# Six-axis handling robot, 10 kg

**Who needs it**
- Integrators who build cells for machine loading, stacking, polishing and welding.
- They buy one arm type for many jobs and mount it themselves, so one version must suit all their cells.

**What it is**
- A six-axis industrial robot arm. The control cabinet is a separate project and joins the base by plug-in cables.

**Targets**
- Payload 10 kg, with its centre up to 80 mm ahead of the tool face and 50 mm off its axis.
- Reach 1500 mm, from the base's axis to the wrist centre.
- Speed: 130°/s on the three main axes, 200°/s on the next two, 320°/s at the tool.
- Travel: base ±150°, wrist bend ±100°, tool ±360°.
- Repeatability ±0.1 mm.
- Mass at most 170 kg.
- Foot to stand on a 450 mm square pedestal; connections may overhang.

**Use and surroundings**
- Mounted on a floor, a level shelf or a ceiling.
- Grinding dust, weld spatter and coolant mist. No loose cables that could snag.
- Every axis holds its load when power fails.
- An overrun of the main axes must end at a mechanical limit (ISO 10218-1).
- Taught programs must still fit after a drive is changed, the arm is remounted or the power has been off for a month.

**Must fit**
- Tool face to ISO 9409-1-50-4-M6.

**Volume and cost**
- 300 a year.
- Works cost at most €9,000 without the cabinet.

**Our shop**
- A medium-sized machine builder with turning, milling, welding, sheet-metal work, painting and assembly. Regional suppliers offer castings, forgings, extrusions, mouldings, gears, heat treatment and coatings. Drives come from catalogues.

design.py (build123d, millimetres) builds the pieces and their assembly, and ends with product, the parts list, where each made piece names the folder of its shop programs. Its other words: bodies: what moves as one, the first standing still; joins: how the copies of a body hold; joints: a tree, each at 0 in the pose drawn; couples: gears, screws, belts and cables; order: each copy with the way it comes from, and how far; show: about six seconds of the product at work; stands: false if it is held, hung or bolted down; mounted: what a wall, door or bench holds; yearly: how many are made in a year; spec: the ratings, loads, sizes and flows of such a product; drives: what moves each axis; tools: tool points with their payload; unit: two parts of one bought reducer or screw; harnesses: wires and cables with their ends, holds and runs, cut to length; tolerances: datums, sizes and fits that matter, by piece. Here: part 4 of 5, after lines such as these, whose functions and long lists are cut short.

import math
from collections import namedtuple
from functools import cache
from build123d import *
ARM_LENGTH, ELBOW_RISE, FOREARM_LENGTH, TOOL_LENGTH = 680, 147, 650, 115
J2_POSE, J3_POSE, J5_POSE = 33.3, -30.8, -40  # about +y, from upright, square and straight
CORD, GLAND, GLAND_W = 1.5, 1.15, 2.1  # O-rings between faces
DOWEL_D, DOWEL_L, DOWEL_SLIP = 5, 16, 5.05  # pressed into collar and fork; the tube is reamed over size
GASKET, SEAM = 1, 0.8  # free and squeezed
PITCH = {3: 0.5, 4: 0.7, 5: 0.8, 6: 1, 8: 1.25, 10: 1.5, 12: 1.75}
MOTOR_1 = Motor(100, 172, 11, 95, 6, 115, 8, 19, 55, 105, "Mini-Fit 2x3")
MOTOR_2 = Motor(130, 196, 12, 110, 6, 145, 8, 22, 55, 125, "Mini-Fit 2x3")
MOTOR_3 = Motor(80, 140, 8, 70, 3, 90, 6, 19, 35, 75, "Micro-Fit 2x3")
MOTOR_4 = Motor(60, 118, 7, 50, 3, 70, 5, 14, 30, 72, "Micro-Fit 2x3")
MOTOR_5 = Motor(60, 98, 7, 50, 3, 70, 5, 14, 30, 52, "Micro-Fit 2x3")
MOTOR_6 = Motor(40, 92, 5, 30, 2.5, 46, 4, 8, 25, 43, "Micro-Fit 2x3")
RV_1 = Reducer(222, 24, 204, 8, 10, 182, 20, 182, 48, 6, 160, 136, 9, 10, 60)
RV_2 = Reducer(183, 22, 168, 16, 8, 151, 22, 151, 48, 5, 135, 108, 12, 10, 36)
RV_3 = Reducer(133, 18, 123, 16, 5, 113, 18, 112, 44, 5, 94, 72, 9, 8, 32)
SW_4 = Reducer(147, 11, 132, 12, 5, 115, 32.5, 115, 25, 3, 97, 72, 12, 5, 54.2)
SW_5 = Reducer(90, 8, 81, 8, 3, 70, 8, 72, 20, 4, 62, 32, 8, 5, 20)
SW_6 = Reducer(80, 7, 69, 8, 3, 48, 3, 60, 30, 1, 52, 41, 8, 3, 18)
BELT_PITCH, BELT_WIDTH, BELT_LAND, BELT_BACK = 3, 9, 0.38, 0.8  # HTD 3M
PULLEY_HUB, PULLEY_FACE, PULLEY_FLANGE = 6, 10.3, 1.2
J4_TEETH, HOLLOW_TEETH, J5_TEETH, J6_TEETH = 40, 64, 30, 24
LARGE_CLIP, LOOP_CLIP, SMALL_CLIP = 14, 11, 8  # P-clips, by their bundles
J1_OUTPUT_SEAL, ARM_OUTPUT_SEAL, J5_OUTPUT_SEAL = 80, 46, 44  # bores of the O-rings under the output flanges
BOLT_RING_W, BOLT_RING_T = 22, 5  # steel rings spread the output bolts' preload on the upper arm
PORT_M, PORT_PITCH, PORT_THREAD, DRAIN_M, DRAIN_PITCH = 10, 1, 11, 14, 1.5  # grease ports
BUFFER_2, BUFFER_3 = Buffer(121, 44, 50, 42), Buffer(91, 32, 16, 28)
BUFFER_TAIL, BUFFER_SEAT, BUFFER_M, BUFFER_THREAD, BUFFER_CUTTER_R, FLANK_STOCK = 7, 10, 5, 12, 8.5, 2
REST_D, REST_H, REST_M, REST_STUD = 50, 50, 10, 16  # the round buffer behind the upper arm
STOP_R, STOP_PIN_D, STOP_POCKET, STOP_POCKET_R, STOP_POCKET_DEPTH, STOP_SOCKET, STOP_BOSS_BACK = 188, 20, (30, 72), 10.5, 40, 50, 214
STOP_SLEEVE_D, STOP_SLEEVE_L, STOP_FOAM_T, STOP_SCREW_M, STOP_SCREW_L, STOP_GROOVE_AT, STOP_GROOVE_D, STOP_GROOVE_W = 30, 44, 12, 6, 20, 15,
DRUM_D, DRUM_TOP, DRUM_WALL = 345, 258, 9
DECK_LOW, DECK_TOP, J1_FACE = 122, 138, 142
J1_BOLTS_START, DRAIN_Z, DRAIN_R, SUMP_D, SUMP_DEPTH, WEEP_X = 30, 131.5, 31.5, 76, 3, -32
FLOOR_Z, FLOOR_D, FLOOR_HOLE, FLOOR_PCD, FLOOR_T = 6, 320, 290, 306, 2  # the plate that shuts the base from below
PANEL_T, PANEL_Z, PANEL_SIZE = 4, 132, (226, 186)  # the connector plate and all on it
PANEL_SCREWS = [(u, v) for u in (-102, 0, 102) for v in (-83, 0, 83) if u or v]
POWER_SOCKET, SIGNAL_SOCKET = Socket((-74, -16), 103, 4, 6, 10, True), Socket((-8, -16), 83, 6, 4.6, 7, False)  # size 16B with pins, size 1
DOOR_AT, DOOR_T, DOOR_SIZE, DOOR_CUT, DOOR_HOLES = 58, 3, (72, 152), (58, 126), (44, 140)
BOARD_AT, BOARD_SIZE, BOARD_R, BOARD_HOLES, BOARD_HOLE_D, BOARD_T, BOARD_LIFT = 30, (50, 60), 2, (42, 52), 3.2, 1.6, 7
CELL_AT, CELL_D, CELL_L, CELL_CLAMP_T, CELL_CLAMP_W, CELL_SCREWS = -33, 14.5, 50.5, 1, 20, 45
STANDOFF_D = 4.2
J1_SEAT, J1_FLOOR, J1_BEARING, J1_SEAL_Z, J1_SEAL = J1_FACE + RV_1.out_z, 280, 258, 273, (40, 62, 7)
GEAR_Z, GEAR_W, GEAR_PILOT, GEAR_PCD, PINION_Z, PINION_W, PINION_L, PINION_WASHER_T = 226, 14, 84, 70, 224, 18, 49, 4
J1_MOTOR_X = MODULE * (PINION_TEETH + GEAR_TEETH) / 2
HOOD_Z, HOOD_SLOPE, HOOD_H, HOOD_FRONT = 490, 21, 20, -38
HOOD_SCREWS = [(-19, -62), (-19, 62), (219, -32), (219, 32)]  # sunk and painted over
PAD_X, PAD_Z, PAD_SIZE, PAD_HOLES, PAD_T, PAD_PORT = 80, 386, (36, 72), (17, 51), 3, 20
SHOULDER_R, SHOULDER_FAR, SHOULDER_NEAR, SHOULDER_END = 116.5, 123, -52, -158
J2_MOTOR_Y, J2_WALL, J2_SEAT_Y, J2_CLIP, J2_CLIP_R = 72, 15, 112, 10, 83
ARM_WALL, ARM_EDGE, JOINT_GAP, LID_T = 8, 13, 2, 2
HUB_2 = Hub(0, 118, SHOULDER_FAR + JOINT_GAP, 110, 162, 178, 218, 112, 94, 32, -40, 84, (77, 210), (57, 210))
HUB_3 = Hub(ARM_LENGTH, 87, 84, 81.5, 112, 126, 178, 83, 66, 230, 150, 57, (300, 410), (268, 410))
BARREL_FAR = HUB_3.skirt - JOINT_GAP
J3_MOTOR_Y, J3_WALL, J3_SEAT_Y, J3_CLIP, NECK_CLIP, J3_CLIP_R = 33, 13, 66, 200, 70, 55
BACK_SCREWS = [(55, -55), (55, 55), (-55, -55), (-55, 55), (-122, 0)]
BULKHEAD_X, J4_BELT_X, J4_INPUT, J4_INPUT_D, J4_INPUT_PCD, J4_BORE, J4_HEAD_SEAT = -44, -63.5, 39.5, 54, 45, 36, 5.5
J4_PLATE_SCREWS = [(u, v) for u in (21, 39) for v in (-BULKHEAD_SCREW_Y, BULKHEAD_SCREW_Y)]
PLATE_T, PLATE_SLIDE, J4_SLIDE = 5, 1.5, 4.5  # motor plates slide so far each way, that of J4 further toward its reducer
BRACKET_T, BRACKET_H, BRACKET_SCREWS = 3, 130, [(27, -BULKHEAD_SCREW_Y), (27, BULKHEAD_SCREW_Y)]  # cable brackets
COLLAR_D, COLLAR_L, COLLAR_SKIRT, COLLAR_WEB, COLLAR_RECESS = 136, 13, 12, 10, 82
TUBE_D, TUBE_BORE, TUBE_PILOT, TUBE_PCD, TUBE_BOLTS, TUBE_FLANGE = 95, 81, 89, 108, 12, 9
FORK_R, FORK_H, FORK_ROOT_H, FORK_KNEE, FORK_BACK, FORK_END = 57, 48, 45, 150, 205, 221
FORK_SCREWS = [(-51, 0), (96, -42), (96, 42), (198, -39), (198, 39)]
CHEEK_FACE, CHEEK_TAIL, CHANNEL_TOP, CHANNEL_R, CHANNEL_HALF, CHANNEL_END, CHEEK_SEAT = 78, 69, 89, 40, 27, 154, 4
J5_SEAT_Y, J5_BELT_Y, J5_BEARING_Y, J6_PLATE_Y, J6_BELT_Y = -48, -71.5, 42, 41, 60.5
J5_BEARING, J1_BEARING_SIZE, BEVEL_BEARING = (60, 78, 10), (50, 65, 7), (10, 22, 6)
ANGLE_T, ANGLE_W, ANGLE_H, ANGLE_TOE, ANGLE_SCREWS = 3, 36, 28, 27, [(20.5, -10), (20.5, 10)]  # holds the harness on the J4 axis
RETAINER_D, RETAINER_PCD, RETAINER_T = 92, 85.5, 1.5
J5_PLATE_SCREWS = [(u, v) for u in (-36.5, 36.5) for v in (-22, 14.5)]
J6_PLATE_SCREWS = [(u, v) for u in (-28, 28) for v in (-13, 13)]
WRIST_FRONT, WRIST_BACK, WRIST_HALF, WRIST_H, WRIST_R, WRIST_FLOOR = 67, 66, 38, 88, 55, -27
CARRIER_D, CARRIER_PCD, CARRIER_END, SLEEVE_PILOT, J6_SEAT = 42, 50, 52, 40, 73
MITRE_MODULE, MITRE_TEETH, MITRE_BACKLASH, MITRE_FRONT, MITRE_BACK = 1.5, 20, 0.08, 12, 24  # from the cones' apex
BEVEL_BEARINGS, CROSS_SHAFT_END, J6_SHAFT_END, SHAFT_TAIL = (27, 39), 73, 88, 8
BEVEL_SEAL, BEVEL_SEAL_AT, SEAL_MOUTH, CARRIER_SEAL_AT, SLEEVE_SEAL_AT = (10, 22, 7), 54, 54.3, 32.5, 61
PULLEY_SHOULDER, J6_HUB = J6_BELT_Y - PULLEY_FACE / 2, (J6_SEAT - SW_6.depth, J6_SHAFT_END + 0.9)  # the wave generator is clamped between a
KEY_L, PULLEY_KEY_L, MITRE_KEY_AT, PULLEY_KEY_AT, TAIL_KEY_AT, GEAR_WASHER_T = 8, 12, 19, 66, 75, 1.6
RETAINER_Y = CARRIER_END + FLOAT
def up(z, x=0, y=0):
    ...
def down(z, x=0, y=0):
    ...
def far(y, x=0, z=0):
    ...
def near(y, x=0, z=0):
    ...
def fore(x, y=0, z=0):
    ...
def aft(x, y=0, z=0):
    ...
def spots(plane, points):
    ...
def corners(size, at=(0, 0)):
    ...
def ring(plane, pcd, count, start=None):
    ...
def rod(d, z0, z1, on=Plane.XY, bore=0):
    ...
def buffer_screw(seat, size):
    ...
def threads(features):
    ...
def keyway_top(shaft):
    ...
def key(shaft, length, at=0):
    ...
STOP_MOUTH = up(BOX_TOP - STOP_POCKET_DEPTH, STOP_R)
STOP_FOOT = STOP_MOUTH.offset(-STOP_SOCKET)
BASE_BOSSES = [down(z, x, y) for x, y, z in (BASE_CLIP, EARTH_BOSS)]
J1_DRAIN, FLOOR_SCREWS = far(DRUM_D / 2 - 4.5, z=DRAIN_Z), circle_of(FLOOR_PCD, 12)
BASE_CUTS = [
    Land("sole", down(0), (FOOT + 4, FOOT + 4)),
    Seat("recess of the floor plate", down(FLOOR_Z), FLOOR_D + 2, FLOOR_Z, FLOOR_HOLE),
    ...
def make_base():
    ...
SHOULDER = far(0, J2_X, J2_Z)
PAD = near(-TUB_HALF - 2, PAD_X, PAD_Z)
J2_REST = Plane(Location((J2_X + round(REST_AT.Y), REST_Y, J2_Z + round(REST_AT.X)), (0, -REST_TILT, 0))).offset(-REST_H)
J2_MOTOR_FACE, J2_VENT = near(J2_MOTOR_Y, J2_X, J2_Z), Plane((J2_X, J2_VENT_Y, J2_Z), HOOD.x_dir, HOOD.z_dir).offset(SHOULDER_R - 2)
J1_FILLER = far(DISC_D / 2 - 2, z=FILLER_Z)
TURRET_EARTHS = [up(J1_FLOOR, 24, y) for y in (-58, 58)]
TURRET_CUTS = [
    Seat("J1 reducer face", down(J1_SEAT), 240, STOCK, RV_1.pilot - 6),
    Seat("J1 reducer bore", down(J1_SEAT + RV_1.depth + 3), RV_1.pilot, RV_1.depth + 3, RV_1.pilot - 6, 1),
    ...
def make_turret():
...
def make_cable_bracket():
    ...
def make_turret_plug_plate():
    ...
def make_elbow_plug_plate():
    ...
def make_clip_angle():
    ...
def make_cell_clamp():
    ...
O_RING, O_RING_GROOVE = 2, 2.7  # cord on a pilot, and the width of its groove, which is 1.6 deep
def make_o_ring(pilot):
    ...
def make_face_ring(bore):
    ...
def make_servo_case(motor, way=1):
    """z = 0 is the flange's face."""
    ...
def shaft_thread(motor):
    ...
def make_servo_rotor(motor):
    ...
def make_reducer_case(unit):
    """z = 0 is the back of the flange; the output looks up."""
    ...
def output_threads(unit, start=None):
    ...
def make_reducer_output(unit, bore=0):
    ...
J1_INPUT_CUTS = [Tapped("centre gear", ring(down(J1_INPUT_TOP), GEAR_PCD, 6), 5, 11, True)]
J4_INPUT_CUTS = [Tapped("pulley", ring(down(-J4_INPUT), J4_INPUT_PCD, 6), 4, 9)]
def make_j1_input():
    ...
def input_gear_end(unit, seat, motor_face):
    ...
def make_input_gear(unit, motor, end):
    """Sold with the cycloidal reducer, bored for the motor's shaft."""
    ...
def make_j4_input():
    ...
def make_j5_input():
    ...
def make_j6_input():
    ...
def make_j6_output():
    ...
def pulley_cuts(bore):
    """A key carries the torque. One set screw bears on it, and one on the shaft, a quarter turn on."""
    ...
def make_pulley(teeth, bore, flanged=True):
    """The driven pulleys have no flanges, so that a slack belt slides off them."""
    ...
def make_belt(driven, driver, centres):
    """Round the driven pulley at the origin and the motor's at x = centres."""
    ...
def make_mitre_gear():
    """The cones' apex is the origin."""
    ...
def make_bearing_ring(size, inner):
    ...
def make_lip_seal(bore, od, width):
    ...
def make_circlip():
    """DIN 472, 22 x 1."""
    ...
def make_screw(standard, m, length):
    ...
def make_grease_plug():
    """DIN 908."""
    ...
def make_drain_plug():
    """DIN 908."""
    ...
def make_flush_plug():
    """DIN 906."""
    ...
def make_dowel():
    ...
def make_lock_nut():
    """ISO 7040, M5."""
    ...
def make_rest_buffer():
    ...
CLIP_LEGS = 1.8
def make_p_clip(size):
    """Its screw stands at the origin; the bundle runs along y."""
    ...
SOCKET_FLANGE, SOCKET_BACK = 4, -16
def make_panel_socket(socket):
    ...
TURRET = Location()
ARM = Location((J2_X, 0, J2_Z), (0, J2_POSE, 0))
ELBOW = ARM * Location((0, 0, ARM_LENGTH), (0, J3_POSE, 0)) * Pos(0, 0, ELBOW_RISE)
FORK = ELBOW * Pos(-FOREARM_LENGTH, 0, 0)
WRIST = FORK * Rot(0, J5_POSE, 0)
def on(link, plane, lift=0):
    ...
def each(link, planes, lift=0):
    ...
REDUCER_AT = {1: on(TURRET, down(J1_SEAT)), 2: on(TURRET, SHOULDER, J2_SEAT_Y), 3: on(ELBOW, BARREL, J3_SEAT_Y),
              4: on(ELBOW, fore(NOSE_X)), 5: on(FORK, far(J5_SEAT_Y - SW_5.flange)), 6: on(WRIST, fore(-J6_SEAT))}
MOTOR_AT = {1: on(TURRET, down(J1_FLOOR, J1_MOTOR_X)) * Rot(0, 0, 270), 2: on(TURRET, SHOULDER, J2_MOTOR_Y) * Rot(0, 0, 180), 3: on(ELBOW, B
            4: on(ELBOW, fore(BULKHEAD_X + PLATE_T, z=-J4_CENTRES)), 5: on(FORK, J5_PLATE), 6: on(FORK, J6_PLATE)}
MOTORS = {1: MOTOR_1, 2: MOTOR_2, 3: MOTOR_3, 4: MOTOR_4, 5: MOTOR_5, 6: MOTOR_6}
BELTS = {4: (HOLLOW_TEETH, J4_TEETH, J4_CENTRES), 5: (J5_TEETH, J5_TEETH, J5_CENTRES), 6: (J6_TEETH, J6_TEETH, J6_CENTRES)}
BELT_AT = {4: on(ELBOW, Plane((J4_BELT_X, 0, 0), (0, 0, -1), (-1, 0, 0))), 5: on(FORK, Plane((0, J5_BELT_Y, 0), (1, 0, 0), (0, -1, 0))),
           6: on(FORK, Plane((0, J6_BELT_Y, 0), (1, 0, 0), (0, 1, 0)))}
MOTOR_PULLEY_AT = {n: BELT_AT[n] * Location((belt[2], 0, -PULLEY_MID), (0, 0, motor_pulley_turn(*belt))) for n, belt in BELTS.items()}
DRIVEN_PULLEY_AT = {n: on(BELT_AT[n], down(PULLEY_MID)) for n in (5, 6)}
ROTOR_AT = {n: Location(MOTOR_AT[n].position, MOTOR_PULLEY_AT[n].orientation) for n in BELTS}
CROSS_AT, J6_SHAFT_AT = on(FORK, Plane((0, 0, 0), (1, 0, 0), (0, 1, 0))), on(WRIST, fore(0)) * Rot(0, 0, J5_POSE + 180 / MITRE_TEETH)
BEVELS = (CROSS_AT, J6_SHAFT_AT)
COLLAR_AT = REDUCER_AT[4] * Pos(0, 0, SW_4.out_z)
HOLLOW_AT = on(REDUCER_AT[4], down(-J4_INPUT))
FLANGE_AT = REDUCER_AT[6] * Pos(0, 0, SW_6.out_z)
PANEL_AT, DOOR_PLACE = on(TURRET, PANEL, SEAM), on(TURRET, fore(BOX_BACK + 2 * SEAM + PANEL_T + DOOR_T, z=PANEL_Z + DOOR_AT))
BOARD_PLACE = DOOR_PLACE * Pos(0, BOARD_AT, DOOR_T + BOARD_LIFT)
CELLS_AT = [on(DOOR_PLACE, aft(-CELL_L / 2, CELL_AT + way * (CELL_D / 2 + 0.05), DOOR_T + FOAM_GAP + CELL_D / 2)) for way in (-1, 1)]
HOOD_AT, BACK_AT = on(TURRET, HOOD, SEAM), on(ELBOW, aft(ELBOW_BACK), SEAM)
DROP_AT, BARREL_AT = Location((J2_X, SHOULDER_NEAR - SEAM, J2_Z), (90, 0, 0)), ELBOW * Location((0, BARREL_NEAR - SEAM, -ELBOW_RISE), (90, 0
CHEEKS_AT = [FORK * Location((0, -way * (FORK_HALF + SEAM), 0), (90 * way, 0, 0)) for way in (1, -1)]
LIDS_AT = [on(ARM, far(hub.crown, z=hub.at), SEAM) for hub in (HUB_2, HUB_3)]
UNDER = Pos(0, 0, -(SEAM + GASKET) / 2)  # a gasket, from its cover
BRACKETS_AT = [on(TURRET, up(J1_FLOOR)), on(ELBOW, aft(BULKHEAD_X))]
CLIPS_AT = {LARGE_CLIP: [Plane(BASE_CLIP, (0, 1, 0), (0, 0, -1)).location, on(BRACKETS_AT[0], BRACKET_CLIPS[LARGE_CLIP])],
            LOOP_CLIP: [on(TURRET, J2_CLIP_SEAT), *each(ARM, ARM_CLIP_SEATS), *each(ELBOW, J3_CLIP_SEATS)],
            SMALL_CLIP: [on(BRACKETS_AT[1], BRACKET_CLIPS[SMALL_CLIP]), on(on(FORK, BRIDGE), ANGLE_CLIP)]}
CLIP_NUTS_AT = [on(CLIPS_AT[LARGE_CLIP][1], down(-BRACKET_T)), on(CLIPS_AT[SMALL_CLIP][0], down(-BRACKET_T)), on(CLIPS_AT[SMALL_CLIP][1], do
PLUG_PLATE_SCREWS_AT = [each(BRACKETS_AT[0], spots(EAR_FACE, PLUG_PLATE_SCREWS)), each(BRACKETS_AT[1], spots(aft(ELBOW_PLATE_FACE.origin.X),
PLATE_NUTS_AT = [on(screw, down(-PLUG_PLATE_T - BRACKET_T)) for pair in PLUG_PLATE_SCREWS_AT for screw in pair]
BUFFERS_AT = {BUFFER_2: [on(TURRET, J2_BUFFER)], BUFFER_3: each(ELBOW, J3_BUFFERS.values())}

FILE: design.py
DOWELS_AT = [on(COLLAR_AT, COLLAR_CUTS[3].planes[0], -DOWEL_L / 2), on(FORK, FORK_DOWEL, -DOWEL_L / 2)]
OUTPUT_SEALS_AT = [on(ARM, near(face, z=hub.at), -GLAND / 2) for hub, _, face, _ in ARM_ENDS]
FLOOR_AT, SERVICE_AT = on(TURRET, down(FLOOR_Z), SEAM), on(TURRET, PAD, SEAM)
PLUGS_AT = [*[on(ARM, far(hub.web, z=hub.at)) for hub in (HUB_2, HUB_3)], *each(WRIST, WRIST_PLUGS)]
FLUSH_PLUGS_AT = [on(TURRET, J1_FILLER), on(TURRET, J2_VENT), on(ELBOW, J3_VENT)]
GEAR_WASHERS_AT = [*[shaft * Pos(0, 0, MITRE_FRONT - GEAR_WASHER_T) for shaft in BEVELS], J6_SHAFT_AT * Pos(0, 0, J6_HUB[1])]
PLATE_WASHERS_AT = {4: each(ELBOW, spots(J4_PLATE, J4_PLATE_SCREWS), PLATE_T), 5: each(FORK, spots(J5_PLATE, J5_PLATE_SCREWS), PLATE_T), 6: each(FORK, spots(J6_PLATE, J6_PLATE_SCREWS), PLATE_T)}
GEAR_ENDS = {2: input_gear_end(RV_2, J2_SEAT_Y, J2_MOTOR_Y), 3: input_gear_end(RV_3, J3_SEAT_Y, J3_MOTOR_Y)}


def lifted(places, z):
    return [place * Pos(0, 0, z) for place in places]


def case_bolts(n, unit):
    return each(REDUCER_AT[n], ring(up(unit.flange), unit.pcd, unit.bolts))


def motor_bolts(n):
    return each(MOTOR_AT[n], ring(down(-MOTORS[n].flange), MOTORS[n].pcd, 4))


def set_screws(pulley, bore):
    return each(pulley, [aft(keyway_top(bore) - 0.3, z=PULLEY_HUB / 2), far(bore / 2, z=PULLEY_HUB / 2)], 5)


def buffer_screws(size):
    return [on(place, buffer_screw(up(BUFFER_SEAT), size)) for place in BUFFERS_AT[size]]


# Screws are set with thread lock, which also seals the threads that go through a wall.
# The M3 screws of the J5 and J6 reducer cases and of the tool flange are of class 12.9, tightened crosswise to 2 N m; the faces that they clamp are bare and degreased
# By their job: body, standard, thread, length, places
CAP, BUTTON, SUNK, GRUB = "ISO4762", "ISO7380", "ISO10642", "ISO4026"
SCREWS = {
    "J1 output bolt": ("base", CAP, 10, 35, each(TURRET, ring(down(DECK_LOW), RV_1.out_pcd, RV_1.out_bolts, -J1_BOLTS_START))),
    "Stop pin screw": ("base", GRUB, STOP_SCREW_M, STOP_SCREW_L, [on(STOP_FOOT.location, aft(STOP_GROOVE_D / 2, z=STOP_GROOVE_AT), STOP_SCREW_L)]),
    "Base clip screw": ("base", CAP, 5, 10, lifted(CLIPS_AT[LARGE_CLIP][:1], CLIP_LEGS)),
    "Earth screw": ("base", CAP, 5, 10, [on(TURRET, BASE_BOSSES[1], 1)]),
    "Floor plate screw": ("base", BUTTON, 4, 8, each(FLOOR_AT, spots(up(FLOOR_T), FLOOR_SCREWS))),
    "Connector plate screw": ("base", BUTTON, 5, 12, each(PANEL_AT, spots(up(PANEL_T), PANEL_SCREWS))),
    "Socket screw": ("base", CAP, 4, 8, each(PANEL_AT, spots(up(PANEL_T + SOCKET_FLANGE), SOCKET_SCREWS))),
    "Door screw": ("base", BUTTON, 4, 8, each(DOOR_PLACE, spots(down(0), corners(DOOR_HOLES)))),
    "Board screw": ("base", CAP, 3, 8, each(BOARD_PLACE, spots(up(BOARD_T), corners(BOARD_HOLES)))),
    "Cell clamp screw": ("base", CAP, 3, 4, each(DOOR_PLACE, spots(up(DOOR_T + CELL_CLAMP_T), CELL_CLAMP_HOLES))),
    "J1 case bolt": ("turret", CAP, 10, 40, case_bolts(1, RV_1)),
    "Centre gear screw": ("J1 input", CAP, 5, 20, each(TURRET, ring(up(GEAR_Z + GEAR_W), GEAR_PCD, 6))),
    "Pinion screw": ("J1 rotor", CAP, 6, 16, [on(TURRET, down(PINION_Z - PINION_WASHER_T, J1_MOTOR_X))]),
    "J1 motor bolt": ("turret", CAP, 8, 25, motor_bolts(1)),
    "Turret bracket screw": ("turret", CAP, 5, 12, each(BRACKETS_AT[0], spots(up(BRACKET_T), BRACKET_SCREWS))),
    "Turret plug plate screw": ("turret", CAP, 5, 12, PLUG_PLATE_SCREWS_AT[0]),
    "J1 clip screw": ("turret", CAP, 5, 12, lifted(CLIPS_AT[LARGE_CLIP][1:], CLIP_LEGS)),
    "J2 clip screw": ("turret", CAP, 5, 10, lifted(CLIPS_AT[LOOP_CLIP][:1], CLIP_LEGS)),
    "J2 case bolt": ("turret", CAP, 8, 40, case_bolts(2, RV_2)),
    "J2 motor bolt": ("turret", CAP, 8, 25, motor_bolts(2)),
    "J2 gear screw": ("J2 rotor", CAP, 6, 35, lifted([MOTOR_AT[2]], GEAR_ENDS[2])),
    "J2 buffer screw": ("turret", CAP, BUFFER_M, 20, buffer_screws(BUFFER_2)),
    "Turret earth screw": ("turret", CAP, 5, 10, each(TURRET, TURRET_EARTHS, 1)),
    "Hood screw": ("turret", SUNK, 4, 30, each(HOOD_AT, spots(up(HOOD_H), HOOD_SCREWS))),
    "Shoulder cover screw": ("turret", CAP, 5, 16, each(DROP_AT, SHOULDER_COVER_CUTS[1].planes)),
    "Service plate screw": ("turret", BUTTON, 4, 12, each(SERVICE_AT, spots(up(PAD_T), corners(PAD_HOLES)))),
    "J2 output bolt": ("upper arm", CAP, 10, 40, each(ARM, ring(far(HUB_2.web), RV_2.out_pcd, RV_2.out_bolts), BOLT_RING_T)),
    "J3 output bolt": ("upper arm", CAP, 8, 35, each(ARM, ring(far(HUB_3.web, z=ARM_LENGTH), RV_3.out_pcd, RV_3.out_bolts), BOLT_RING_T)),
    "Arm clip screw": ("upper arm", CAP, 5, 10, lifted(CLIPS_AT[LOOP_CLIP][1:3], CLIP_LEGS)),
    "Arm earth screw": ("upper arm", CAP, 5, 10, each(ARM, ARM_EARTHS, 1)),
    "Lid screw": ("upper arm", BUTTON, 4, 8, each(ARM, lid_screws(HUB_2) + lid_screws(HUB_3), SEAM + LID_T)),
    "J3 case bolt": ("elbow", CAP, 5, 30, case_bolts(3, RV_3)),
    "J3 motor bolt": ("elbow", CAP, 6, 20, motor_bolts(3)),
    "J3 gear screw": ("J3 rotor", CAP, 6, 45, lifted([MOTOR_AT[3]], GEAR_ENDS[3])),
    "J3 buffer screw": ("elbow", CAP, BUFFER_M, 20, buffer_screws(BUFFER_3)),
    "Elbow earth screw": ("elbow", CAP, 5, 10, each(ELBOW, ELBOW_EARTHS, 1)),
    "J3 clip screw": ("elbow", CAP, 5, 10, lifted(CLIPS_AT[LOOP_CLIP][3:], CLIP_LEGS)),
    "J4 clip screw": ("elbow", CAP, 5, 12, lifted(CLIPS_AT[SMALL_CLIP][:1], CLIP_LEGS)),
    "Elbow bracket screw": ("elbow", CAP, 5, 12, each(BRACKETS_AT[1], spots(up(BRACKET_T), BRACKET_SCREWS))),
    "Elbow plug plate screw": ("elbow", CAP, 5, 12, PLUG_PLATE_SCREWS_AT[1]),
    "J4 block screw": ("elbow", CAP, 4, 12, each(ELBOW, J4_ZERO_CUTS[-1].planes)),
    "J4 case screw": ("elbow", CAP, 5, 16, each(REDUCER_AT[4], ring(up(J4_HEAD_SEAT), SW_4.pcd, SW_4.bolts))),
    "J4 motor screw": ("elbow", CAP, 5, 12, motor_bolts(4)),
    "J4 plate screw": ("elbow", CAP, 4, 12, lifted(PLATE_WASHERS_AT[4], 0.8)),
    "J4 pulley screw": ("J4 input", CAP, 4, 25, each(HOLLOW_AT, ring(up(HOLLOW_L), J4_INPUT_PCD, 6))),
    "J4 motor set screw": ("J4 rotor", GRUB, 3, 5, set_screws(MOTOR_PULLEY_AT[4], MOTOR_4.shaft)),
    "Elbow cover screw": ("elbow", CAP, 5, 16, each(BARREL_AT, ELBOW_COVER_CUTS[1].planes)),
    "Rear cover screw": ("elbow", CAP, 4, 12, each(BACK_AT, spots(up(CHEEK_SEAT), BACK_SCREWS))),
    "J4 output screw": ("forearm", CAP, 5, 16, each(COLLAR_AT, COLLAR_CUTS[0].planes)),
    "Sleeve screw": ("forearm", CAP, 3, 10, each(COLLAR_AT, COLLAR_CUTS[1].planes, 3)),
    "Collar bolt": ("forearm", CAP, 5, 20, each(COLLAR_AT, COLLAR_CUTS[2].planes, TUBE_FLANGE)),
    "Fork bolt": ("forearm", CAP, 5, 20, each(FORK, ring(aft(FORK_END), TUBE_PCD, TUBE_BOLTS), TUBE_FLANGE)),
    "Angle screw": ("forearm", CAP, 4, 12, each(FORK, spots(BRIDGE, ANGLE_SCREWS), ANGLE_T)),
    "Fork clip screw": ("forearm", CAP, 5, 12, lifted(CLIPS_AT[SMALL_CLIP][1:], CLIP_LEGS)),
    "Fork earth screw": ("forearm", CAP, 5, 10, [on(FORK, FORK_EARTH, 1)]),
    "J5 case screw": ("forearm", CAP, 3, 16, each(REDUCER_AT[5], ring(down(0), SW_5.pcd, SW_5.bolts))),
    "Retainer screw": ("forearm", CAP, 3, 8, each(FORK, ring(far(RETAINER_Y), RETAINER_PCD, 4), RETAINER_T)),
    "J5 motor screw": ("forearm", CAP, 5, 12, motor_bolts(5)),
    "J6 motor screw": ("forearm", CAP, 4, 10, motor_bolts(6)),
    "J5 plate screw": ("forearm", CAP, 4, 16, lifted(PLATE_WASHERS_AT[5], 0.8)),
    "J6 plate screw": ("forearm", CAP, 4, 16, lifted(PLATE_WASHERS_AT[6], 0.8)),
    "J5 motor set screw": ("J5 rotor", GRUB, 3, 5, set_screws(MOTOR_PULLEY_AT[5], MOTOR_5.shaft)),
    "J6 motor set screw": ("J6 rotor", GRUB, 3, 5, set_screws(MOTOR_PULLEY_AT[6], SHAFT_TAIL)),
    "J5 input set screw": ("J5 input", GRUB, 3, 5, set_screws(DRIVEN_PULLEY_AT[5], 10)),
    "Cross shaft set screw": ("cross shaft", GRUB, 3, 5, set_screws(DRIVEN_PULLEY_AT[6], SHAFT_TAIL)),
    "Fork cover screw": ("forearm", CAP, 4, 12, [place for cover in CHEEKS_AT for place in each(cover, spots(up(CHEEK_SEAT), FORK_SCREWS))]),
    "J5 output screw": ("wrist", CAP, 5, 16, each(WRIST, ring(far(WRIST_FLOOR), SW_5.out_pcd, SW_5.out_bolts))),
    "Carrier screw": ("wrist", CAP, 4, 16, each(on(WRIST, far(0)), CARRIER_CUTS[1].planes)),
    "J6 case screw": ("wrist", CAP, 3, 20, each(WRIST, J6_CASE_SCREWS[2:])),
    "J6 block screw": ("wrist", CAP, 3, 30, each(WRIST, J6_ZERO_SCREWS)),
    "Cross gear screw": ("cross shaft", CAP, 4, 10, [on(CROSS_AT, down(MITRE_FRONT - GEAR_WASHER_T))]),
    "J6 gear screw": ("J6 input", CAP, 4, 10, [on(J6_SHAFT_AT, down(MITRE_FRONT - GEAR_WASHER_T))]),
    "J6 input screw": ("J6 input", CAP, 4, 8, lifted(GEAR_WASHERS_AT[2:], GEAR_WASHER_T)),
    "Flange screw": ("flange", CAP, 3, 16, each(FLANGE_AT, FLANGE_CUTS[3].planes)),
}


def screws(job):
    _, standard, m, length, places = SCREWS[job]
    return [place * make_screw(standard, m, length) for place in places]


def placed(places, piece, shift=Location()):
    return [place * shift * piece for place in places]


if __name__ == "__main__":
    assembly = Compound(children=[
        Location() * make_base(),  # Base-1
        Pos(0, 0, DECK_LOW) * make_cable_tube(),  # Cable tube-1
        Pos(0, 0, DECK_LOW) * make_cable_liner(),  # Cable liner-1
        Pos(0, 0, J1_FACE - GLAND / 2) * make_face_ring(J1_OUTPUT_SEAL),  # J1 output O-ring-1
        FLOOR_AT * UNDER * make_floor_gasket(),  # Floor gasket-1
        FLOOR_AT * make_floor_plate(),  # Floor plate-1
        PANEL_AT * UNDER * make_panel_gasket(),  # Panel gasket-1
        PANEL_AT * make_connector_plate(),  # Connector plate-1
        PANEL_AT * Pos(*POWER_SOCKET.at, PANEL_T) * make_panel_socket(POWER_SOCKET),  # Power socket-1
        PANEL_AT * Pos(*SIGNAL_SOCKET.at, PANEL_T) * make_panel_socket(SIGNAL_SOCKET),  # Signal socket-1
        DOOR_PLACE * Pos(0, 0, DOOR_T + SEAM) * UNDER * make_door_gasket(),  # Door gasket-1
        DOOR_PLACE * make_battery_door(),  # Battery door-1
        *placed(each(DOOR_PLACE, spots(up(0), corners(BOARD_HOLES, (0, BOARD_AT)))), rod(STANDOFF_D, 0, DOOR_T + BOARD_LIFT, bore=3)),  # Standoff
        BOARD_PLACE * make_battery_board(),  # Battery board-1
        DOOR_PLACE * Pos(0, CELL_AT, DOOR_T) * make_cell_pad(),  # Cell pad-1
        *placed(CELLS_AT, rod(CELL_D, 0, CELL_L)),  # Backup cell
        DOOR_PLACE * Pos(0, CELL_AT, DOOR_T) * make_cell_clamp(),  # Cell clamp-1
        on(TURRET, STOP_FOOT) * make_stop_pin(),  # Stop pin-1
        on(TURRET, STOP_FOOT, STOP_PIN_L - STOP_SLEEVE_L) * make_stop_buffer(),  # Stop buffer-1
        on(TURRET, STOP_MOUTH, STOP_POCKET_DEPTH - STOP_FOAM_T) * make_stop_pin_seal(),  # Stop pin seal-1
        *placed(BUFFERS_AT[BUFFER_2], make_j2_buffer()),  # J2 buffer
        *placed(BUFFERS_AT[BUFFER_3], make_j3_buffer()),  # J3 buffer
        *placed(each(ARM, [lug_pad_seat(HUB_2, *lug) for lug in J2_LUGS]), make_j2_lug_pad()),  # J2 lug pad
        *placed(each(ARM, [lug_pad_seat(HUB_3, *lug) for lug in J3_LUGS]), make_j3_lug_pad()),  # J3 lug pad
        on(TURRET, J2_REST) * make_rest_buffer(),  # Rest buffer-1
        Pos(0, 0, DRUM_TOP) * make_j1_dust_ring(),  # J1 dust ring-1
        on(TURRET, J1_DRAIN) * make_drain_plug(),  # Drain plug-1
        *placed(FLUSH_PLUGS_AT, make_flush_plug()),  # Flush plug
        *placed(PLUGS_AT, make_grease_plug()),  # Grease plug
        *placed(BRACKETS_AT, make_cable_bracket()),  # Cable bracket
        *placed(CLIPS_AT[LARGE_CLIP], make_p_clip(LARGE_CLIP)),  # Large clip
        *placed(CLIPS_AT[LOOP_CLIP], make_p_clip(LOOP_CLIP)),  # Loop clip
        *placed(CLIPS_AT[SMALL_CLIP], make_p_clip(SMALL_CLIP)),  # Small clip
        *placed(CLIP_NUTS_AT, make_lock_nut()),  # Clip nut
        BRACKETS_AT[0] * make_turret_plug_plate(),  # Turret plug plate-1
        BRACKETS_AT[1] * make_elbow_plug_plate(),  # Elbow plug plate-1
        *placed(PLATE_NUTS_AT, make_lock_nut()),  # Plug plate nut

        TURRET * make_turret(),  # Turret-1
        REDUCER_AT[1] * make_reducer_case(RV_1),  # J1 reducer case-1
        REDUCER_AT[1] * Rot(0, 0, 180 / RV_1.out_bolts - J1_BOLTS_START) * make_reducer_output(RV_1, 42),  # J1 reducer output-1
        REDUCER_AT[1] * make_j1_input(),  # J1 reducer input-1
        REDUCER_AT[1] * Pos(0, 0, -6) * make_o_ring(RV_1.pilot),  # J1 reducer O-ring-1
        Pos(0, 0, GEAR_Z) * make_centre_gear(),  # Centre gear-1
        Pos(0, 0, J1_BEARING) * make_bearing_ring(J1_BEARING_SIZE, True),  # Gear bearing inner-1
        Pos(0, 0, J1_BEARING) * make_bearing_ring(J1_BEARING_SIZE, False),  # Gear bearing outer-1
        on(TURRET, down(J1_SEAL_Z)) * make_lip_seal(*J1_SEAL),  # J1 lip seal-1
        MOTOR_AT[1] * make_servo_case(MOTOR_1),  # J1 motor-1
        on(TURRET, down(J1_FLOOR, J1_MOTOR_X)) * make_servo_rotor(MOTOR_1),  # J1 rotor-1
        MOTOR_AT[1] * Pos(0, 0, GLAND / 2) * make_face_ring(MOTOR_1.pilot),  # J1 motor O-ring-1
        Pos(J1_MOTOR_X, 0, PINION_Z) * make_j1_pinion(),  # J1 pinion-1
        Pos(J1_MOTOR_X, 0, PINION_Z - PINION_WASHER_T) * make_pinion_washer(),  # Pinion washer-1
        HOOD_AT * UNDER * make_hood_gasket(),  # Hood gasket-1
        HOOD_AT * make_turret_hood(),  # Turret hood-1
        SERVICE_AT * UNDER * make_service_gasket(),  # Service gasket-1
        SERVICE_AT * make_service_plate(),  # Service plate-1

        REDUCER_AT[2] * make_reducer_case(RV_2),  # J2 reducer case-1
        on(ARM, far(J2_SEAT_Y)) * make_reducer_output(RV_2, RV_2.hole),  # J2 reducer output-1
        MOTOR_AT[2] * make_input_gear(RV_2, MOTOR_2, GEAR_ENDS[2]),  # J2 reducer input-1
        REDUCER_AT[2] * Pos(0, 0, -6) * make_o_ring(RV_2.pilot),  # J2 reducer O-ring-1
        MOTOR_AT[2] * make_servo_case(MOTOR_2),  # J2 motor-1
        MOTOR_AT[2] * make_servo_rotor(MOTOR_2),  # J2 rotor-1
        MOTOR_AT[2] * Pos(0, 0, GLAND / 2) * make_face_ring(MOTOR_2.pilot),  # J2 motor O-ring-1
        DROP_AT * UNDER * make_shoulder_gasket(),  # Shoulder gasket-1
        DROP_AT * make_shoulder_cover(),  # Shoulder cover-1

        ARM * make_upper_arm(),  # Upper arm-1
        *placed(OUTPUT_SEALS_AT, make_face_ring(ARM_OUTPUT_SEAL)),  # Arm O-ring
        on(ARM, far(HUB_2.web)) * make_j2_bolt_ring(),  # J2 bolt ring-1

        on(ARM, far(HUB_3.web, z=ARM_LENGTH)) * make_j3_bolt_ring(),  # J3 bolt ring-1
        on(TURRET, SHOULDER, SHOULDER_FAR) * make_j2_dust_ring(),  # J2 dust ring-1
        on(ELBOW, BARREL, BARREL_FAR) * make_j3_dust_ring(),  # J3 dust ring-1
        LIDS_AT[0] * UNDER * make_shoulder_lid_gasket(),  # Shoulder lid gasket-1
        LIDS_AT[0] * make_shoulder_lid(),  # Shoulder lid-1
        LIDS_AT[1] * UNDER * make_elbow_lid_gasket(),  # Elbow lid gasket-1
        LIDS_AT[1] * make_elbow_lid(),  # Elbow lid-1

        ELBOW * make_elbow_housing(),  # Elbow housing-1
        REDUCER_AT[3] * make_reducer_case(RV_3),  # J3 reducer case-1
        on(ARM, far(J3_SEAT_Y, z=ARM_LENGTH)) * make_reducer_output(RV_3, RV_3.hole),  # J3 reducer output-1
        MOTOR_AT[3] * make_input_gear(RV_3, MOTOR_3, GEAR_ENDS[3]),  # J3 reducer input-1
        REDUCER_AT[3] * Pos(0, 0, -6) * make_o_ring(RV_3.pilot),  # J3 reducer O-ring-1
        MOTOR_AT[3] * make_servo_case(MOTOR_3),  # J3 motor-1
        MOTOR_AT[3] * make_servo_rotor(MOTOR_3),  # J3 rotor-1
        MOTOR_AT[3] * Pos(0, 0, GLAND / 2) * make_face_ring(MOTOR_3.pilot),  # J3 motor O-ring-1
        BARREL_AT * UNDER * make_elbow_gasket(),  # Elbow gasket-1
        BARREL_AT * make_elbow_motor_cover(),  # Elbow motor cover-1
        BACK_AT * UNDER * make_rear_gasket(),  # Rear gasket-1
        BACK_AT * make_elbow_rear_cover(),  # Elbow rear cover-1
        ELBOW * make_j4_zero_block(),  # J4 zero block-1

        REDUCER_AT[4] * make_reducer_case(SW_4),  # J4 reducer case-1
        REDUCER_AT[4] * make_reducer_output(SW_4, J4_BORE),  # J4 reducer output-1
        REDUCER_AT[4] * make_j4_input(),  # J4 reducer input-1
        HOLLOW_AT * make_hollow_pulley(),  # Hollow pulley-1
        MOTOR_AT[4] * make_j4_motor_plate(),  # J4 motor plate-1
        MOTOR_AT[4] * make_servo_case(MOTOR_4),  # J4 motor-1
        ROTOR_AT[4] * make_servo_rotor(MOTOR_4),  # J4 rotor-1
        MOTOR_PULLEY_AT[4] * make_pulley(J4_TEETH, MOTOR_4.shaft),  # J4 motor pulley-1
        BELT_AT[4] * make_belt(*BELTS[4]),  # J4 belt-1
        *placed([place for places in PLATE_WASHERS_AT.values() for place in places], rod(9, 0, 0.8, bore=4.3)),  # Plate washer

        COLLAR_AT * make_forearm_collar(),  # Forearm collar-1
        COLLAR_AT * Pos(0, 0, COLLAR_WEB) * make_cable_sleeve(),  # Cable sleeve-1
        COLLAR_AT * Pos(0, 0, COLLAR_L) * make_forearm_tube(),  # Forearm tube-1
        COLLAR_AT * Pos(0, 0, COLLAR_L) * make_tube_liner(),  # Tube liner-1
        FORK * make_fork(),  # Fork-1
        *placed(DOWELS_AT, make_dowel()),  # Tube dowel
        on(FORK, BRIDGE) * make_clip_angle(),  # Clip angle-1
        *placed(CHEEKS_AT, make_fork_gasket(), UNDER),  # Fork gasket
        *placed(CHEEKS_AT, make_fork_cover()),  # Fork cover

        REDUCER_AT[5] * make_reducer_case(SW_5),  # J5 reducer case-1
        REDUCER_AT[5] * Rot(0, 0, J5_POSE) * make_reducer_output(SW_5),  # J5 reducer output-1
        REDUCER_AT[5] * Rot(0, 0, 90) * make_j5_input(),  # J5 reducer input-1
        DRIVEN_PULLEY_AT[5] * make_pulley(J5_TEETH, 10, False),  # J5 driven pulley-1
        MOTOR_AT[5] * make_j5_motor_plate(),  # J5 motor plate-1
        MOTOR_AT[5] * make_servo_case(MOTOR_5),  # J5 motor-1
        ROTOR_AT[5] * make_servo_rotor(MOTOR_5),  # J5 rotor-1
        MOTOR_PULLEY_AT[5] * make_pulley(J5_TEETH, MOTOR_5.shaft),  # J5 motor pulley-1
        BELT_AT[5] * make_belt(*BELTS[5]),  # J5 belt-1
        on(FORK, far(J5_BEARING_Y)) * make_bearing_ring(J5_BEARING, True),  # Support bearing inner-1
        on(FORK, far(J5_BEARING_Y)) * make_bearing_ring(J5_BEARING, False),  # Support bearing outer-1
        on(FORK, far(RETAINER_Y)) * make_bearing_retainer(),  # Bearing retainer-1

        MOTOR_AT[6] * make_j6_motor_plate(),  # J6 motor plate-1
        MOTOR_AT[6] * make_servo_case(MOTOR_6, -1),  # J6 motor-1
        ROTOR_AT[6] * make_servo_rotor(MOTOR_6),  # J6 rotor-1
        MOTOR_PULLEY_AT[6] * make_pulley(J6_TEETH, SHAFT_TAIL),  # J6 motor pulley-1
        DRIVEN_PULLEY_AT[6] * make_pulley(J6_TEETH, SHAFT_TAIL, False),  # J6 driven pulley-1
        BELT_AT[6] * make_belt(*BELTS[6]),  # J6 belt-1

        WRIST * make_wrist_body(),  # Wrist body-1
        on(WRIST, far(0)) * make_bevel_carrier(),  # Bevel carrier-1
        on(WRIST, fore(0)) * make_bearing_sleeve(),  # Bearing sleeve-1
        on(WRIST, far(J5_FACE + GLAND / 2)) * make_face_ring(J5_OUTPUT_SEAL),  # J5 output O-ring-1
        on(WRIST, far(CARRIER_SEAL_AT)) * make_o_ring(CARRIER_D),  # Carrier O-ring-1
        on(WRIST, fore(-SLEEVE_SEAL_AT)) * make_o_ring(SLEEVE_PILOT),  # Sleeve O-ring-1
        REDUCER_AT[6] * Pos(0, 0, -GLAND / 2) * make_face_ring(SW_6.pilot),  # J6 reducer O-ring-1
        *placed(BEVELS, make_lip_seal(*BEVEL_SEAL), down(BEVEL_SEAL_AT).location),  # Wrist lip seal
        CROSS_AT * make_cross_shaft(),  # Cross shaft-1
        J6_SHAFT_AT * make_j6_shaft(),  # J6 shaft-1
        *placed([shaft * Pos(0, 0, z) for shaft in BEVELS for z in BEVEL_BEARINGS], make_bearing_ring(BEVEL_BEARING, True)),  # Bevel bearing inner
        *placed([shaft * Pos(0, 0, z) for shaft in BEVELS for z in BEVEL_BEARINGS], make_bearing_ring(BEVEL_BEARING, False)),  # Bevel bearing outer
        *placed(BEVELS, make_bearing_spacer(), Pos(0, 0, BEVEL_BEARINGS[1] - SPACER_L)),  # Bearing spacer
        *placed(BEVELS, make_circlip(), Pos(0, 0, BEVEL_BEARINGS[1] + BEVEL_BEARING[2] + 0.05)),  # Circlip
        *placed(BEVELS, make_backlash_shim()),  # Backlash shim
        *placed(BEVELS, key(BEVEL_BEARING[0], KEY_L), Pos(0, 0, MITRE_KEY_AT)),  # Gear key
        *placed(BEVELS, make_mitre_gear()),  # Mitre gear
        *placed(GEAR_WASHERS_AT, rod(12, 0, GEAR_WASHER_T, bore=4.3)),  # Gear washer
        CROSS_AT * Pos(0, 0, PULLEY_KEY_AT) * key(SHAFT_TAIL, PULLEY_KEY_L),  # Pulley key-1
        J6_SHAFT_AT * Pos(0, 0, TAIL_KEY_AT) * key(SHAFT_TAIL, KEY_L),  # J6 input key-1
        REDUCER_AT[6] * make_reducer_case(SW_6),  # J6 reducer case-1
        REDUCER_AT[6] * make_j6_output(),  # J6 reducer output-1
        J6_SHAFT_AT * Pos(0, 0, J6_SEAT) * make_j6_input(),  # J6 reducer input-1
        FLANGE_AT * make_tool_flange(),  # Tool flange-1
        WRIST * make_j6_zero_block(),  # J6 zero block-1

        *screws("J1 output bolt"),  # J1 output bolt
        *screws("Stop pin screw"),  # Stop pin screw
        *screws("Base clip screw"),  # Base clip screw
        *screws("Earth screw"),  # Earth screw
        *screws("Floor plate screw"),  # Floor plate screw
        *screws("Connector plate screw"),  # Connector plate screw
        *screws("Socket screw"),  # Socket screw
        *screws("Door screw"),  # Door screw
        *screws("Board screw"),  # Board screw
        *screws("Cell clamp screw"),  # Cell clamp screw
        *screws("J1 case bolt"),  # J1 case bolt
        *screws("Centre gear screw"),  # Centre gear screw
        *screws("Pinion screw"),  # Pinion screw
        *screws("J1 motor bolt"),  # J1 motor bolt
        *screws("Turret bracket screw"),  # Turret bracket screw
        *screws("Turret plug plate screw"),  # Turret plug plate screw
        *screws("J1 clip screw"),  # J1 clip screw
        *screws("J2 clip screw"),  # J2 clip screw
        *screws("J2 case bolt"),  # J2 case bolt
        *screws("J2 motor bolt"),  # J2 motor bolt
        *screws("J2 gear screw"),  # J2 gear screw
        *screws("J2 buffer screw"),  # J2 buffer screw
        *screws("Turret earth screw"),  # Turret earth screw
        *screws("Hood screw"),  # Hood screw
        *screws("Shoulder cover screw"),  # Shoulder cover screw
        *screws("Service plate screw"),  # Service plate screw
        *screws("J2 output bolt"),  # J2 output bolt
        *screws("J3 output bolt"),  # J3 output bolt
        *screws("Arm clip screw"),  # Arm clip screw
        *screws("Arm earth screw"),  # Arm earth screw
        *screws("Lid screw"),  # Lid screw
        *screws("J3 case bolt"),  # J3 case bolt
        *screws("J3 motor bolt"),  # J3 motor bolt
        *screws("J3 gear screw"),  # J3 gear screw
        *screws("J3 buffer screw"),  # J3 buffer screw
        *screws("Elbow earth screw"),  # Elbow earth screw
        *screws("J3 clip screw"),  # J3 clip screw
        *screws("J4 clip screw"),  # J4 clip screw
        *screws("Elbow bracket screw"),  # Elbow bracket screw
        *screws("Elbow plug plate screw"),  # Elbow plug plate screw
        *screws("J4 block screw"),  # J4 block screw
        *screws("J4 case screw"),  # J4 case screw
        *screws("J4 motor screw"),  # J4 motor screw
        *screws("J4 plate screw"),  # J4 plate screw
        *screws("J4 pulley screw"),  # J4 pulley screw
        *screws("J4 motor set screw"),  # J4 motor set screw
        *screws("Elbow cover screw"),  # Elbow cover screw
        *screws("Rear cover screw"),  # Rear cover screw
        *screws("J4 output screw"),  # J4 output screw
        *screws("Sleeve screw"),  # Sleeve screw
        *screws("Collar bolt"),  # Collar bolt
        *screws("Fork bolt"),  # Fork bolt
        *screws("Angle screw"),  # Angle screw
        *screws("Fork clip screw"),  # Fork clip screw
        *screws("Fork earth screw"),  # Fork earth screw
        *screws("J5 case screw"),  # J5 case screw
        *screws("Retainer screw"),  # Retainer screw
        *screws("J5 motor screw"),  # J5 motor screw
        *screws("J6 motor screw"),  # J6 motor screw
        *screws("J5 plate screw"),  # J5 plate screw
        *screws("J6 plate screw"),  # J6 plate screw
        *screws("J5 motor set screw"),  # J5 motor set screw
        *screws("J6 motor set screw"),  # J6 motor set screw
        *screws("J5 input set screw"),  # J5 input set screw
        *screws("Cross shaft set screw"),  # Cross shaft set screw
        *screws("Fork cover screw"),  # Fork cover screw
        *screws("J5 output screw"),  # J5 output screw
        *screws("Carrier screw"),  # Carrier screw
        *screws("J6 case screw"),  # J6 case screw
        *screws("J6 block screw"),  # J6 block screw
        *screws("Cross gear screw"),  # Cross gear screw
        *screws("J6 gear screw"),  # J6 gear screw
        *screws("J6 input screw"),  # J6 input screw
        *screws("Flange screw"),  # Flange screw
    ])


# ================================================================ Product
GREEN = "#6edc28 paint"
ALUMINIUM, CAST_ALUMINIUM, SHEET_ALUMINIUM, SHEET_STEEL = "aluminium 6061-T6", "aluminium A356", "aluminium 5052-H32", "steel DC01"
PAINTED_SCREWS = ("Hood screw", "Collar bolt", "Fork bolt", "J4 case screw", "J6 case screw", "J6 block screw", "Lid screw", "Connector plate screw")
SERVOS = {1: "1.5 kW, 4.8 N m, frame 100, brake 8 N m", 2: "2 kW, 6.4 N m, frame 130, brake 12 N m", 3: "750 W, 2.4 N m, frame 80, brake 3.2 N m",
          4: "400 W, 1.27 N m, frame 60, brake 1.3 N m", 5: "200 W, 0.64 N m, frame 60, brake 1.3 N m", 6: "100 W, 0.32 N m, frame 40, brake 0.32 N m"}
REDUCERS = {1: (RV_1, "cycloidal reducer, hollow size 50, 32.54 to 1, 490 N m, with angular contact bearings for 1764 N m", (7000, 6700, 900)),
            2: (RV_2, "cycloidal reducer, compact size 60, 121 to 1, 600 N m, with angular contact bearings for 2000 N m", (4600, 4300, 300)),
            3: (RV_3, "cycloidal reducer, compact size 25, 126 to 1, 245 N m, with angular contact bearings for 784 N m", (2000, 1800, 180)),
            4: (SW_4, "strain wave reducer, hollow unit 32, 50 to 1, 76 N m, bore 36, flange counterbored, with crossed roller bearing for 580 N m", (3060, 900, 400)),
            5: (SW_5, "strain wave reducer, flat unit 20, 80 to 1, 24 N m, with crossed roller bearing", (450, 330, 40)),
            6: (SW_6, "strain wave reducer, unit 17, 50 to 1, 16 N m, with crossed roller bearing", (310, 340, 30))}
MOTOR_GRAMS = {1: (5100, 1300), 2: (8200, 2300), 3: (2400, 600), 4: (1300, 350), 5: (950, 250), 6: (480, 100)}
CLIP_SIZES = {"Large clip": LARGE_CLIP, "Loop clip": LOOP_CLIP, "Small clip": SMALL_CLIP}
J1_RATIO, RATIOS = 32.54, {2: 121, 3: 126, 4: -50, 5: -80, 6: -50}


def made(name, material, finish, features=(), **more):
    return {name: {"folder": name.lower().replace(" ", "_"), "material": material, "finish": finish, **({"threads": threads(features)} if threads(features) else {}), **more}}


def bought(name, what, material, finish, grams, features=(), **more):
    return {name: {"bought": what, "material": material, "finish": finish, "grams": grams, **({"threads": threads(features)} if features else {}), **more}}


def drive_pieces(n):
    unit, reducer, grams = REDUCERS[n]
    servo = f"AC servo motor {SERVOS[n]}, 3000 rpm rated, 5000 rpm at most, with shaft seal and 17-bit multi-turn absolute encoder"
    pieces = [bought(f"J{n} motor", servo, "aluminium", "black paint", MOTOR_GRAMS[n][0]),
              bought(f"J{n} rotor", servo, "steel", "bright steel", MOTOR_GRAMS[n][1], shaft_thread(MOTORS[n])),
              bought(f"J{n} reducer case", reducer, "alloy steel", GREEN if n in (4, 6) else "grey steel", grams[0]),
              bought(f"J{n} reducer output", reducer, "alloy steel", "bright steel", grams[1], output_threads(unit)),
              bought(f"J{n} reducer input", reducer, "alloy steel", "bright steel", grams[2], {1: J1_INPUT_CUTS, 4: J4_INPUT_CUTS}.get(n, ()))]
    if n not in BELTS:
        return pieces + [pilot_ring(f"J{n} reducer O-ring", unit.pilot, 2), face_ring(f"J{n} motor O-ring", MOTORS[n].pilot)]
    driven, driver, centres = BELTS[n]
    teeth = round((2 * centres + (pitch_r(driven) - pitch_r(driver)) ** 2 / centres) / BELT_PITCH + (driven + driver) / 2)
    return pieces + [made(f"J{n} motor plate", "mild steel S235", "zinc steel", motor_plate_cuts(MOTORS[n])), stock_pulley(f"J{n} motor pulley", driver, MOTORS[n].shaft),
                     bought(f"J{n} belt", f"timing belt HTD 3M, 3 mm pitch, {BELT_WIDTH} wide, {teeth} teeth", "rubber", "black rubber", round(teeth * 0.06), flexible=True)]


def face_ring(name, bore):
    return {name: {"bought": f"ORING {bore}x{CORD}"}}


def pilot_ring(name, pilot, grams):
    return bought(name, f"O-ring {pilot - 4} x {O_RING}, NBR", "rubber NBR", "black rubber", grams)


def stud(m, pitch, length):
    return [{"male": True, "d": m, "pitch": pitch, "from": [0, 0, 0], "to": [0, 0, -length]}]


def stock_pulley(name, teeth, bore, kind="flanged"):
    return bought(name, f"{kind} pulley with hub for a 9 mm HTD 3M belt, {teeth} teeth, finish-bored {bore} H7 with keyway", "aluminium 6061", "aluminium", teeth - 8, pulley_cuts(bore))


def thin_bearing(name, size, grams):
    return [bought(f"{name} {part}", "thin section bearing %d x %d x %d, radial, sealed, clearance C3" % size, "bearing steel", "ground steel", grams / 2) for part in ("inner", "outer")]


PIECES = [
    made("Base", "cast iron", GREEN, BASE_CUTS), made("Turret", CAST_ALUMINIUM, GREEN, TURRET_CUTS), made("Upper arm", CAST_ALUMINIUM, GREEN, ARM_CUTS),
    made("Elbow housing", CAST_ALUMINIUM, GREEN, ELBOW_CUTS), made("Fork", CAST_ALUMINIUM, GREEN, FORK_CUTS), made("Wrist body", CAST_ALUMINIUM, GREEN, WRIST_CUTS),
    *[made(name, CAST_ALUMINIUM, GREEN) for name in ("Turret hood", "Shoulder cover", "Elbow motor cover", "Elbow rear cover", "Forearm tube", "Fork cover")],
    *[made(name, SHEET_ALUMINIUM, GREEN) for name in ("Shoulder lid", "Elbow lid", "Service plate")],
    *[made(f"{name} gasket", "rubber NBR", "#4c9a1e rubber") for name in ("Floor", "Panel", "Door", "Service", "Hood", "Shoulder", "Shoulder lid", "Elbow lid", "Elbow", "Rear", "Fork")],
    *[made(f"J{n} dust ring", "felt", "grey felt") for n in (1, 2, 3)], made("Cell pad", "foam", "black foam"),
    *[made(name, "TPU", "black plastic") for name in ("Stop buffer", "J2 buffer", "J3 buffer", "J2 lug pad", "J3 lug pad")],
    *[made(f"J{n} bolt ring", "structural steel S355", "blackened steel") for n in (2, 3)],
    made("Forearm collar", ALUMINIUM, GREEN, COLLAR_CUTS), made("Bearing sleeve", ALUMINIUM, GREEN), made("Bevel carrier", ALUMINIUM, "aluminium"),
    made("Hollow pulley", ALUMINIUM, "anodised aluminium"), made("Tool flange", "steel C45", "blackened steel", FLANGE_CUTS),
    made("Cross shaft", "steel C45", "bright steel", BEVEL_SHAFT_CUTS), made("J6 shaft", "steel C45", "bright steel", J6_SHAFT_CUTS),
    made("Centre gear", "alloy steel 42CrMo4", "bright steel"), made("J1 pinion", "alloy steel 42CrMo4", "bright steel"), made("Pinion washer", "steel C45", "bright steel"),
    made("Cable tube", "steel C45", "bright steel"), *[made(name, "acetal (POM)", "white plastic") for name in ("Cable sleeve", "Cable liner")], made("Tube liner", "PET", "white plastic"),
    made("Stop pin", "mild steel S235", "zinc steel"), made("Stop pin seal", "foam", "black foam"), *[made(f"J{n} zero block", ALUMINIUM, "anodised aluminium") for n in (4, 6)],
    made("Backlash shim", "brass C360", "brass"), made("Bearing spacer", "brass C360", "brass"),
    made("Floor plate", SHEET_STEEL, "zinc steel"), made("Connector plate", "mild steel S235", GREEN, PANEL_CUTS), made("Battery door", SHEET_STEEL, GREEN, DOOR_CUTS), made("Cell clamp", SHEET_STEEL, "zinc steel"),
    made("Cable bracket", SHEET_STEEL, "zinc steel"), made("Clip angle", SHEET_STEEL, "zinc steel"), *[made(f"{link} plug plate", SHEET_STEEL, "zinc steel") for link in ("Turret", "Elbow")],
    made("Bearing retainer", SHEET_STEEL, "zinc steel"), made("Battery board", "FR4", "green plastic"),
    *[piece for n in MOTORS for piece in drive_pieces(n)],
    stock_pulley("J5 driven pulley", J5_TEETH, 10, "flangeless"), stock_pulley("J6 driven pulley", J6_TEETH, SHAFT_TAIL, "flangeless"),
    face_ring("J1 output O-ring", J1_OUTPUT_SEAL), face_ring("Arm O-ring", ARM_OUTPUT_SEAL), face_ring("J5 output O-ring", J5_OUTPUT_SEAL), face_ring("J6 reducer O-ring", SW_6.pilot),
    pilot_ring("Carrier O-ring", CARRIER_D, 0.5), pilot_ring("Sleeve O-ring", SLEEVE_PILOT, 0.5),
    *thin_bearing("Gear bearing", J1_BEARING_SIZE, 52), *thin_bearing("Support bearing", J5_BEARING, 104),
    {"Bevel bearing inner": {"bought": "BEARING 6900"}, "Bevel bearing outer": {"bought": "BEARING 6900"}, "Standoff": {"bought": "STANDOFF M3x10"},
     "Plate washer": {"bought": "ISO7089 M4"}, "Clip nut": {"bought": "ISO7040 M5"}, "Plug plate nut": {"bought": "ISO7040 M5"}, "Tube dowel": {"bought": f"ISO2338 {DOWEL_D}x{DOWEL_L}"}},
    bought("Mitre gear", "straight bevel gear 1 to 1, module 1.5, 20 teeth, bore 10 with keyway, case-hardened", "alloy steel", "blackened steel", 30),
    bought("Circlip", "internal circlip DIN 472 22 x 1", "spring steel", "blackened steel", 1, flexible=True),
    bought("Gear key", "parallel key DIN 6885 A 3 x 3 x 8", "steel C45", "bright steel", 0.5), bought("J6 input key", "parallel key DIN 6885 A 2 x 2 x 8", "steel C45", "bright steel", 0.2),
    bought("Pulley key", "parallel key DIN 6885 A 2 x 2 x 12", "steel C45", "bright steel", 0.4), bought("Gear washer", "thick washer DIN 7349 M4, 200 HV", "steel", "zinc steel", 1.2),
    bought("J1 lip seal", "rotary shaft seal 40 x 62 x 7, type A, nbr", "rubber", "black rubber", 27), bought("Wrist lip seal", "rotary shaft seal 10 x 22 x 7, type A, nbr", "rubber", "black rubber", 4.6),
    bought("Rest buffer", f"stop buffer {REST_D} x {REST_H}, solid polyurethane 95 Shore A on a steel plate with an M{REST_M} stud", "polyurethane", "black plastic", 155, threads=stud(REST_M, PITCH[REST_M], REST_STUD)),
    bought("Grease plug", "screw plug DIN908 M10x1 with captive seal, steel", "mild steel S235", "zinc steel", 7, threads=stud(PORT_M, PORT_PITCH, 8)),
    bought("Drain plug", "screw plug DIN908 M14x1.5 with captive seal, steel", "mild steel S235", "zinc steel", 18, threads=stud(DRAIN_M, DRAIN_PITCH, 12)),
    bought("Flush plug", "taper screw plug DIN906 M10x1, steel, hexagon socket 5", "mild steel S235", GREEN, 3.9, threads=stud(PORT_M, PORT_PITCH, 8)),
    *[bought(name, f"cushioned cable clamp for a bundle of {size} mm, steel band 12 wide, hole for M5", "zinc steel", "zinc steel", 7) for name, size in CLIP_SIZES.items()],
    bought("Power socket", "heavy-duty panel connector size 16B, 40 male crimp contacts and PE, 500 V 16 A", "aluminium", "grey paint", 230),
    bought("Signal socket", "heavy-duty panel connector size 10B, 42 female crimp contacts and PE, gold, 10 A", "aluminium", "grey paint", 190),
    bought("Backup cell", "primary cell ER14505 3.6 V 2.4 Ah, shrink-wrapped, with leads and plug", "PVC", "purple plastic", 19),
    {job: {"bought": f"{standard} M{m}x{length}", "finish": GREEN if job in PAINTED_SCREWS else "blackened steel"} for job, (_, standard, m, length, _) in SCREWS.items()},
]


def one(*names):
    return [name if name[-1].isdigit() and name[-2] == "-" else f"{name}-1" for name in names]


def numbered(name, first, last):
    return [f"{name}-{k}" for k in range(first, last + 1)]


LUG_PADS = one("J2 lug pad") + numbered("J3 lug pad", 1, 2)
BODIES = {
    "base": one("Base", "J1 reducer output"),  # and every copy that no other body lists
    "turret": one("Turret", "J1 reducer case", "J1 reducer O-ring", "Gear bearing outer", "J1 lip seal", "J1 motor", "J1 motor O-ring", "Hood gasket", "Turret hood", "Service plate",
                  "J2 reducer case", "J2 reducer O-ring", "J2 motor", "J2 motor O-ring", "Shoulder gasket", "Shoulder cover", "J2 buffer", "Rest buffer",
                  "Flush plug-1", "Flush plug-2", "Cable bracket-1", "Large clip-2", "Clip nut-1", "Loop clip-1", "Service gasket", "J2 dust ring", "Turret plug plate") + numbered("Plug plate nut", 1, 2),
    "upper arm": one("Upper arm", "J2 reducer output", "J3 reducer output", "J2 bolt ring", "J3 bolt ring", "Shoulder lid gasket", "Shoulder lid", "Elbow lid gasket", "Elbow lid",
                     "Arm O-ring-1", "Arm O-ring-2", "Grease plug-1", "Grease plug-2", "Loop clip-2", "Loop clip-3", *LUG_PADS),
    "elbow": one("Elbow housing", "J3 reducer case", "J3 reducer O-ring", "J3 motor", "J3 motor O-ring", "Elbow gasket", "Elbow motor cover", "Rear gasket", "Elbow rear cover", "J4 reducer case",
                 "J4 motor plate", "J4 motor", "J4 belt", "J3 buffer-1", "J3 buffer-2", "Cable bracket-2", "Loop clip-4", "Loop clip-5", "Small clip", "Clip nut-2",
                 "Flush plug-3", "J3 dust ring", "Elbow plug plate", "J4 zero block") + numbered("Plug plate nut", 3, 4) + numbered("Plate washer", 1, 4),
    "forearm": one("Forearm collar", "J4 reducer output", "Cable sleeve", "Forearm tube", "Tube liner", "Tube dowel-1", "Tube dowel-2", "Fork", "Fork gasket-1", "Fork gasket-2", "Fork cover-1", "Fork cover-2",
                   "J5 reducer case", "J5 motor plate", "J5 motor", "J5 belt", "Support bearing outer", "Bearing retainer", "J6 motor plate", "J6 motor", "J6 belt",
                   "Clip angle", "Small clip-2", "Clip nut-3") + numbered("Plate washer", 5, 12),
    "wrist": one("Wrist body", "J5 reducer output", "Bevel carrier", "Support bearing inner", "Bearing sleeve", "Circlip-1", "Circlip-2", "J6 reducer case", "Grease plug-3", "Grease plug-4",
                 "J5 output O-ring", "Carrier O-ring", "Sleeve O-ring", "J6 reducer O-ring", "Wrist lip seal-1", "Wrist lip seal-2",
                 "Bearing spacer-1", "Bearing spacer-2", "J6 zero block") + numbered("Bevel bearing outer", 1, 4),
    "flange": one("Tool flange", "J6 reducer output"),
    "J1 input": one("J1 reducer input", "Centre gear", "Gear bearing inner"),
    "J1 rotor": one("J1 rotor", "J1 pinion", "Pinion washer"),
    "J2 rotor": one("J2 rotor", "J2 reducer input"),
    "J3 rotor": one("J3 rotor", "J3 reducer input"),
    "J4 input": one("J4 reducer input", "Hollow pulley"),
    "J5 input": one("J5 reducer input", "J5 driven pulley"),
    **{f"J{n} rotor": one(f"J{n} rotor", f"J{n} motor pulley") for n in BELTS},
    "cross shaft": one("Cross shaft", "J6 driven pulley", "Pulley key", "Backlash shim-1", "Gear key-1", "Mitre gear-1", "Gear washer-1") + numbered("Bevel bearing inner", 1, 2),
    "J6 input": one("J6 shaft", "J6 input key", "J6 reducer input", "Backlash shim-2", "Gear key-2", "Mitre gear-2", "Gear washer-2", "Gear washer-3") + numbered("Bevel bearing inner", 3, 4),
}
for job, (body, *_, places) in SCREWS.items():
    BODIES[body] += numbered(job, 1, len(places))


def point(place, x=0, y=0, z=0):
    return [round(v, 3) for v in (place * Pos(x, y, z)).position]


def way(place, x=0, y=0, z=0):
    return [round(v, 6) for v in (place * Pos(x, y, z)).position - place.position]


def hinge(name, parent, child, place, limits=None, drawn=0):
    return {"name": name, "type": "hinge", "on": parent, "moves": child, "at": point(place), "axis": way(place, z=1), **({"range": [round(v - drawn, 1) for v in limits]} if limits else {})}


def put(names, place, travel, axis="z"):
    """The copies come in along an axis of the place; a negative travel brings them from its back."""
    return {"put": [name if name[0] == "@" or name[-1].isdigit() else f"{name}-1" for name in ([names] if isinstance(names, str) else names)],
            "from": way(place, **{axis: math.copysign(1, travel)}), "travel": abs(travel)}


def start(*names):
    return {"put": one(*names)}


def drive_in(job, travel=0):
    """A job's screws, one step for each way that they point."""
    *_, length, places = SCREWS[job]
    steps = {}
    for k, place in enumerate(places, 1):
        steps.setdefault(tuple(way(place, z=1)), put([], place, travel or length + 40))["put"].append(f"{job}-{k}")
    return list(steps.values())
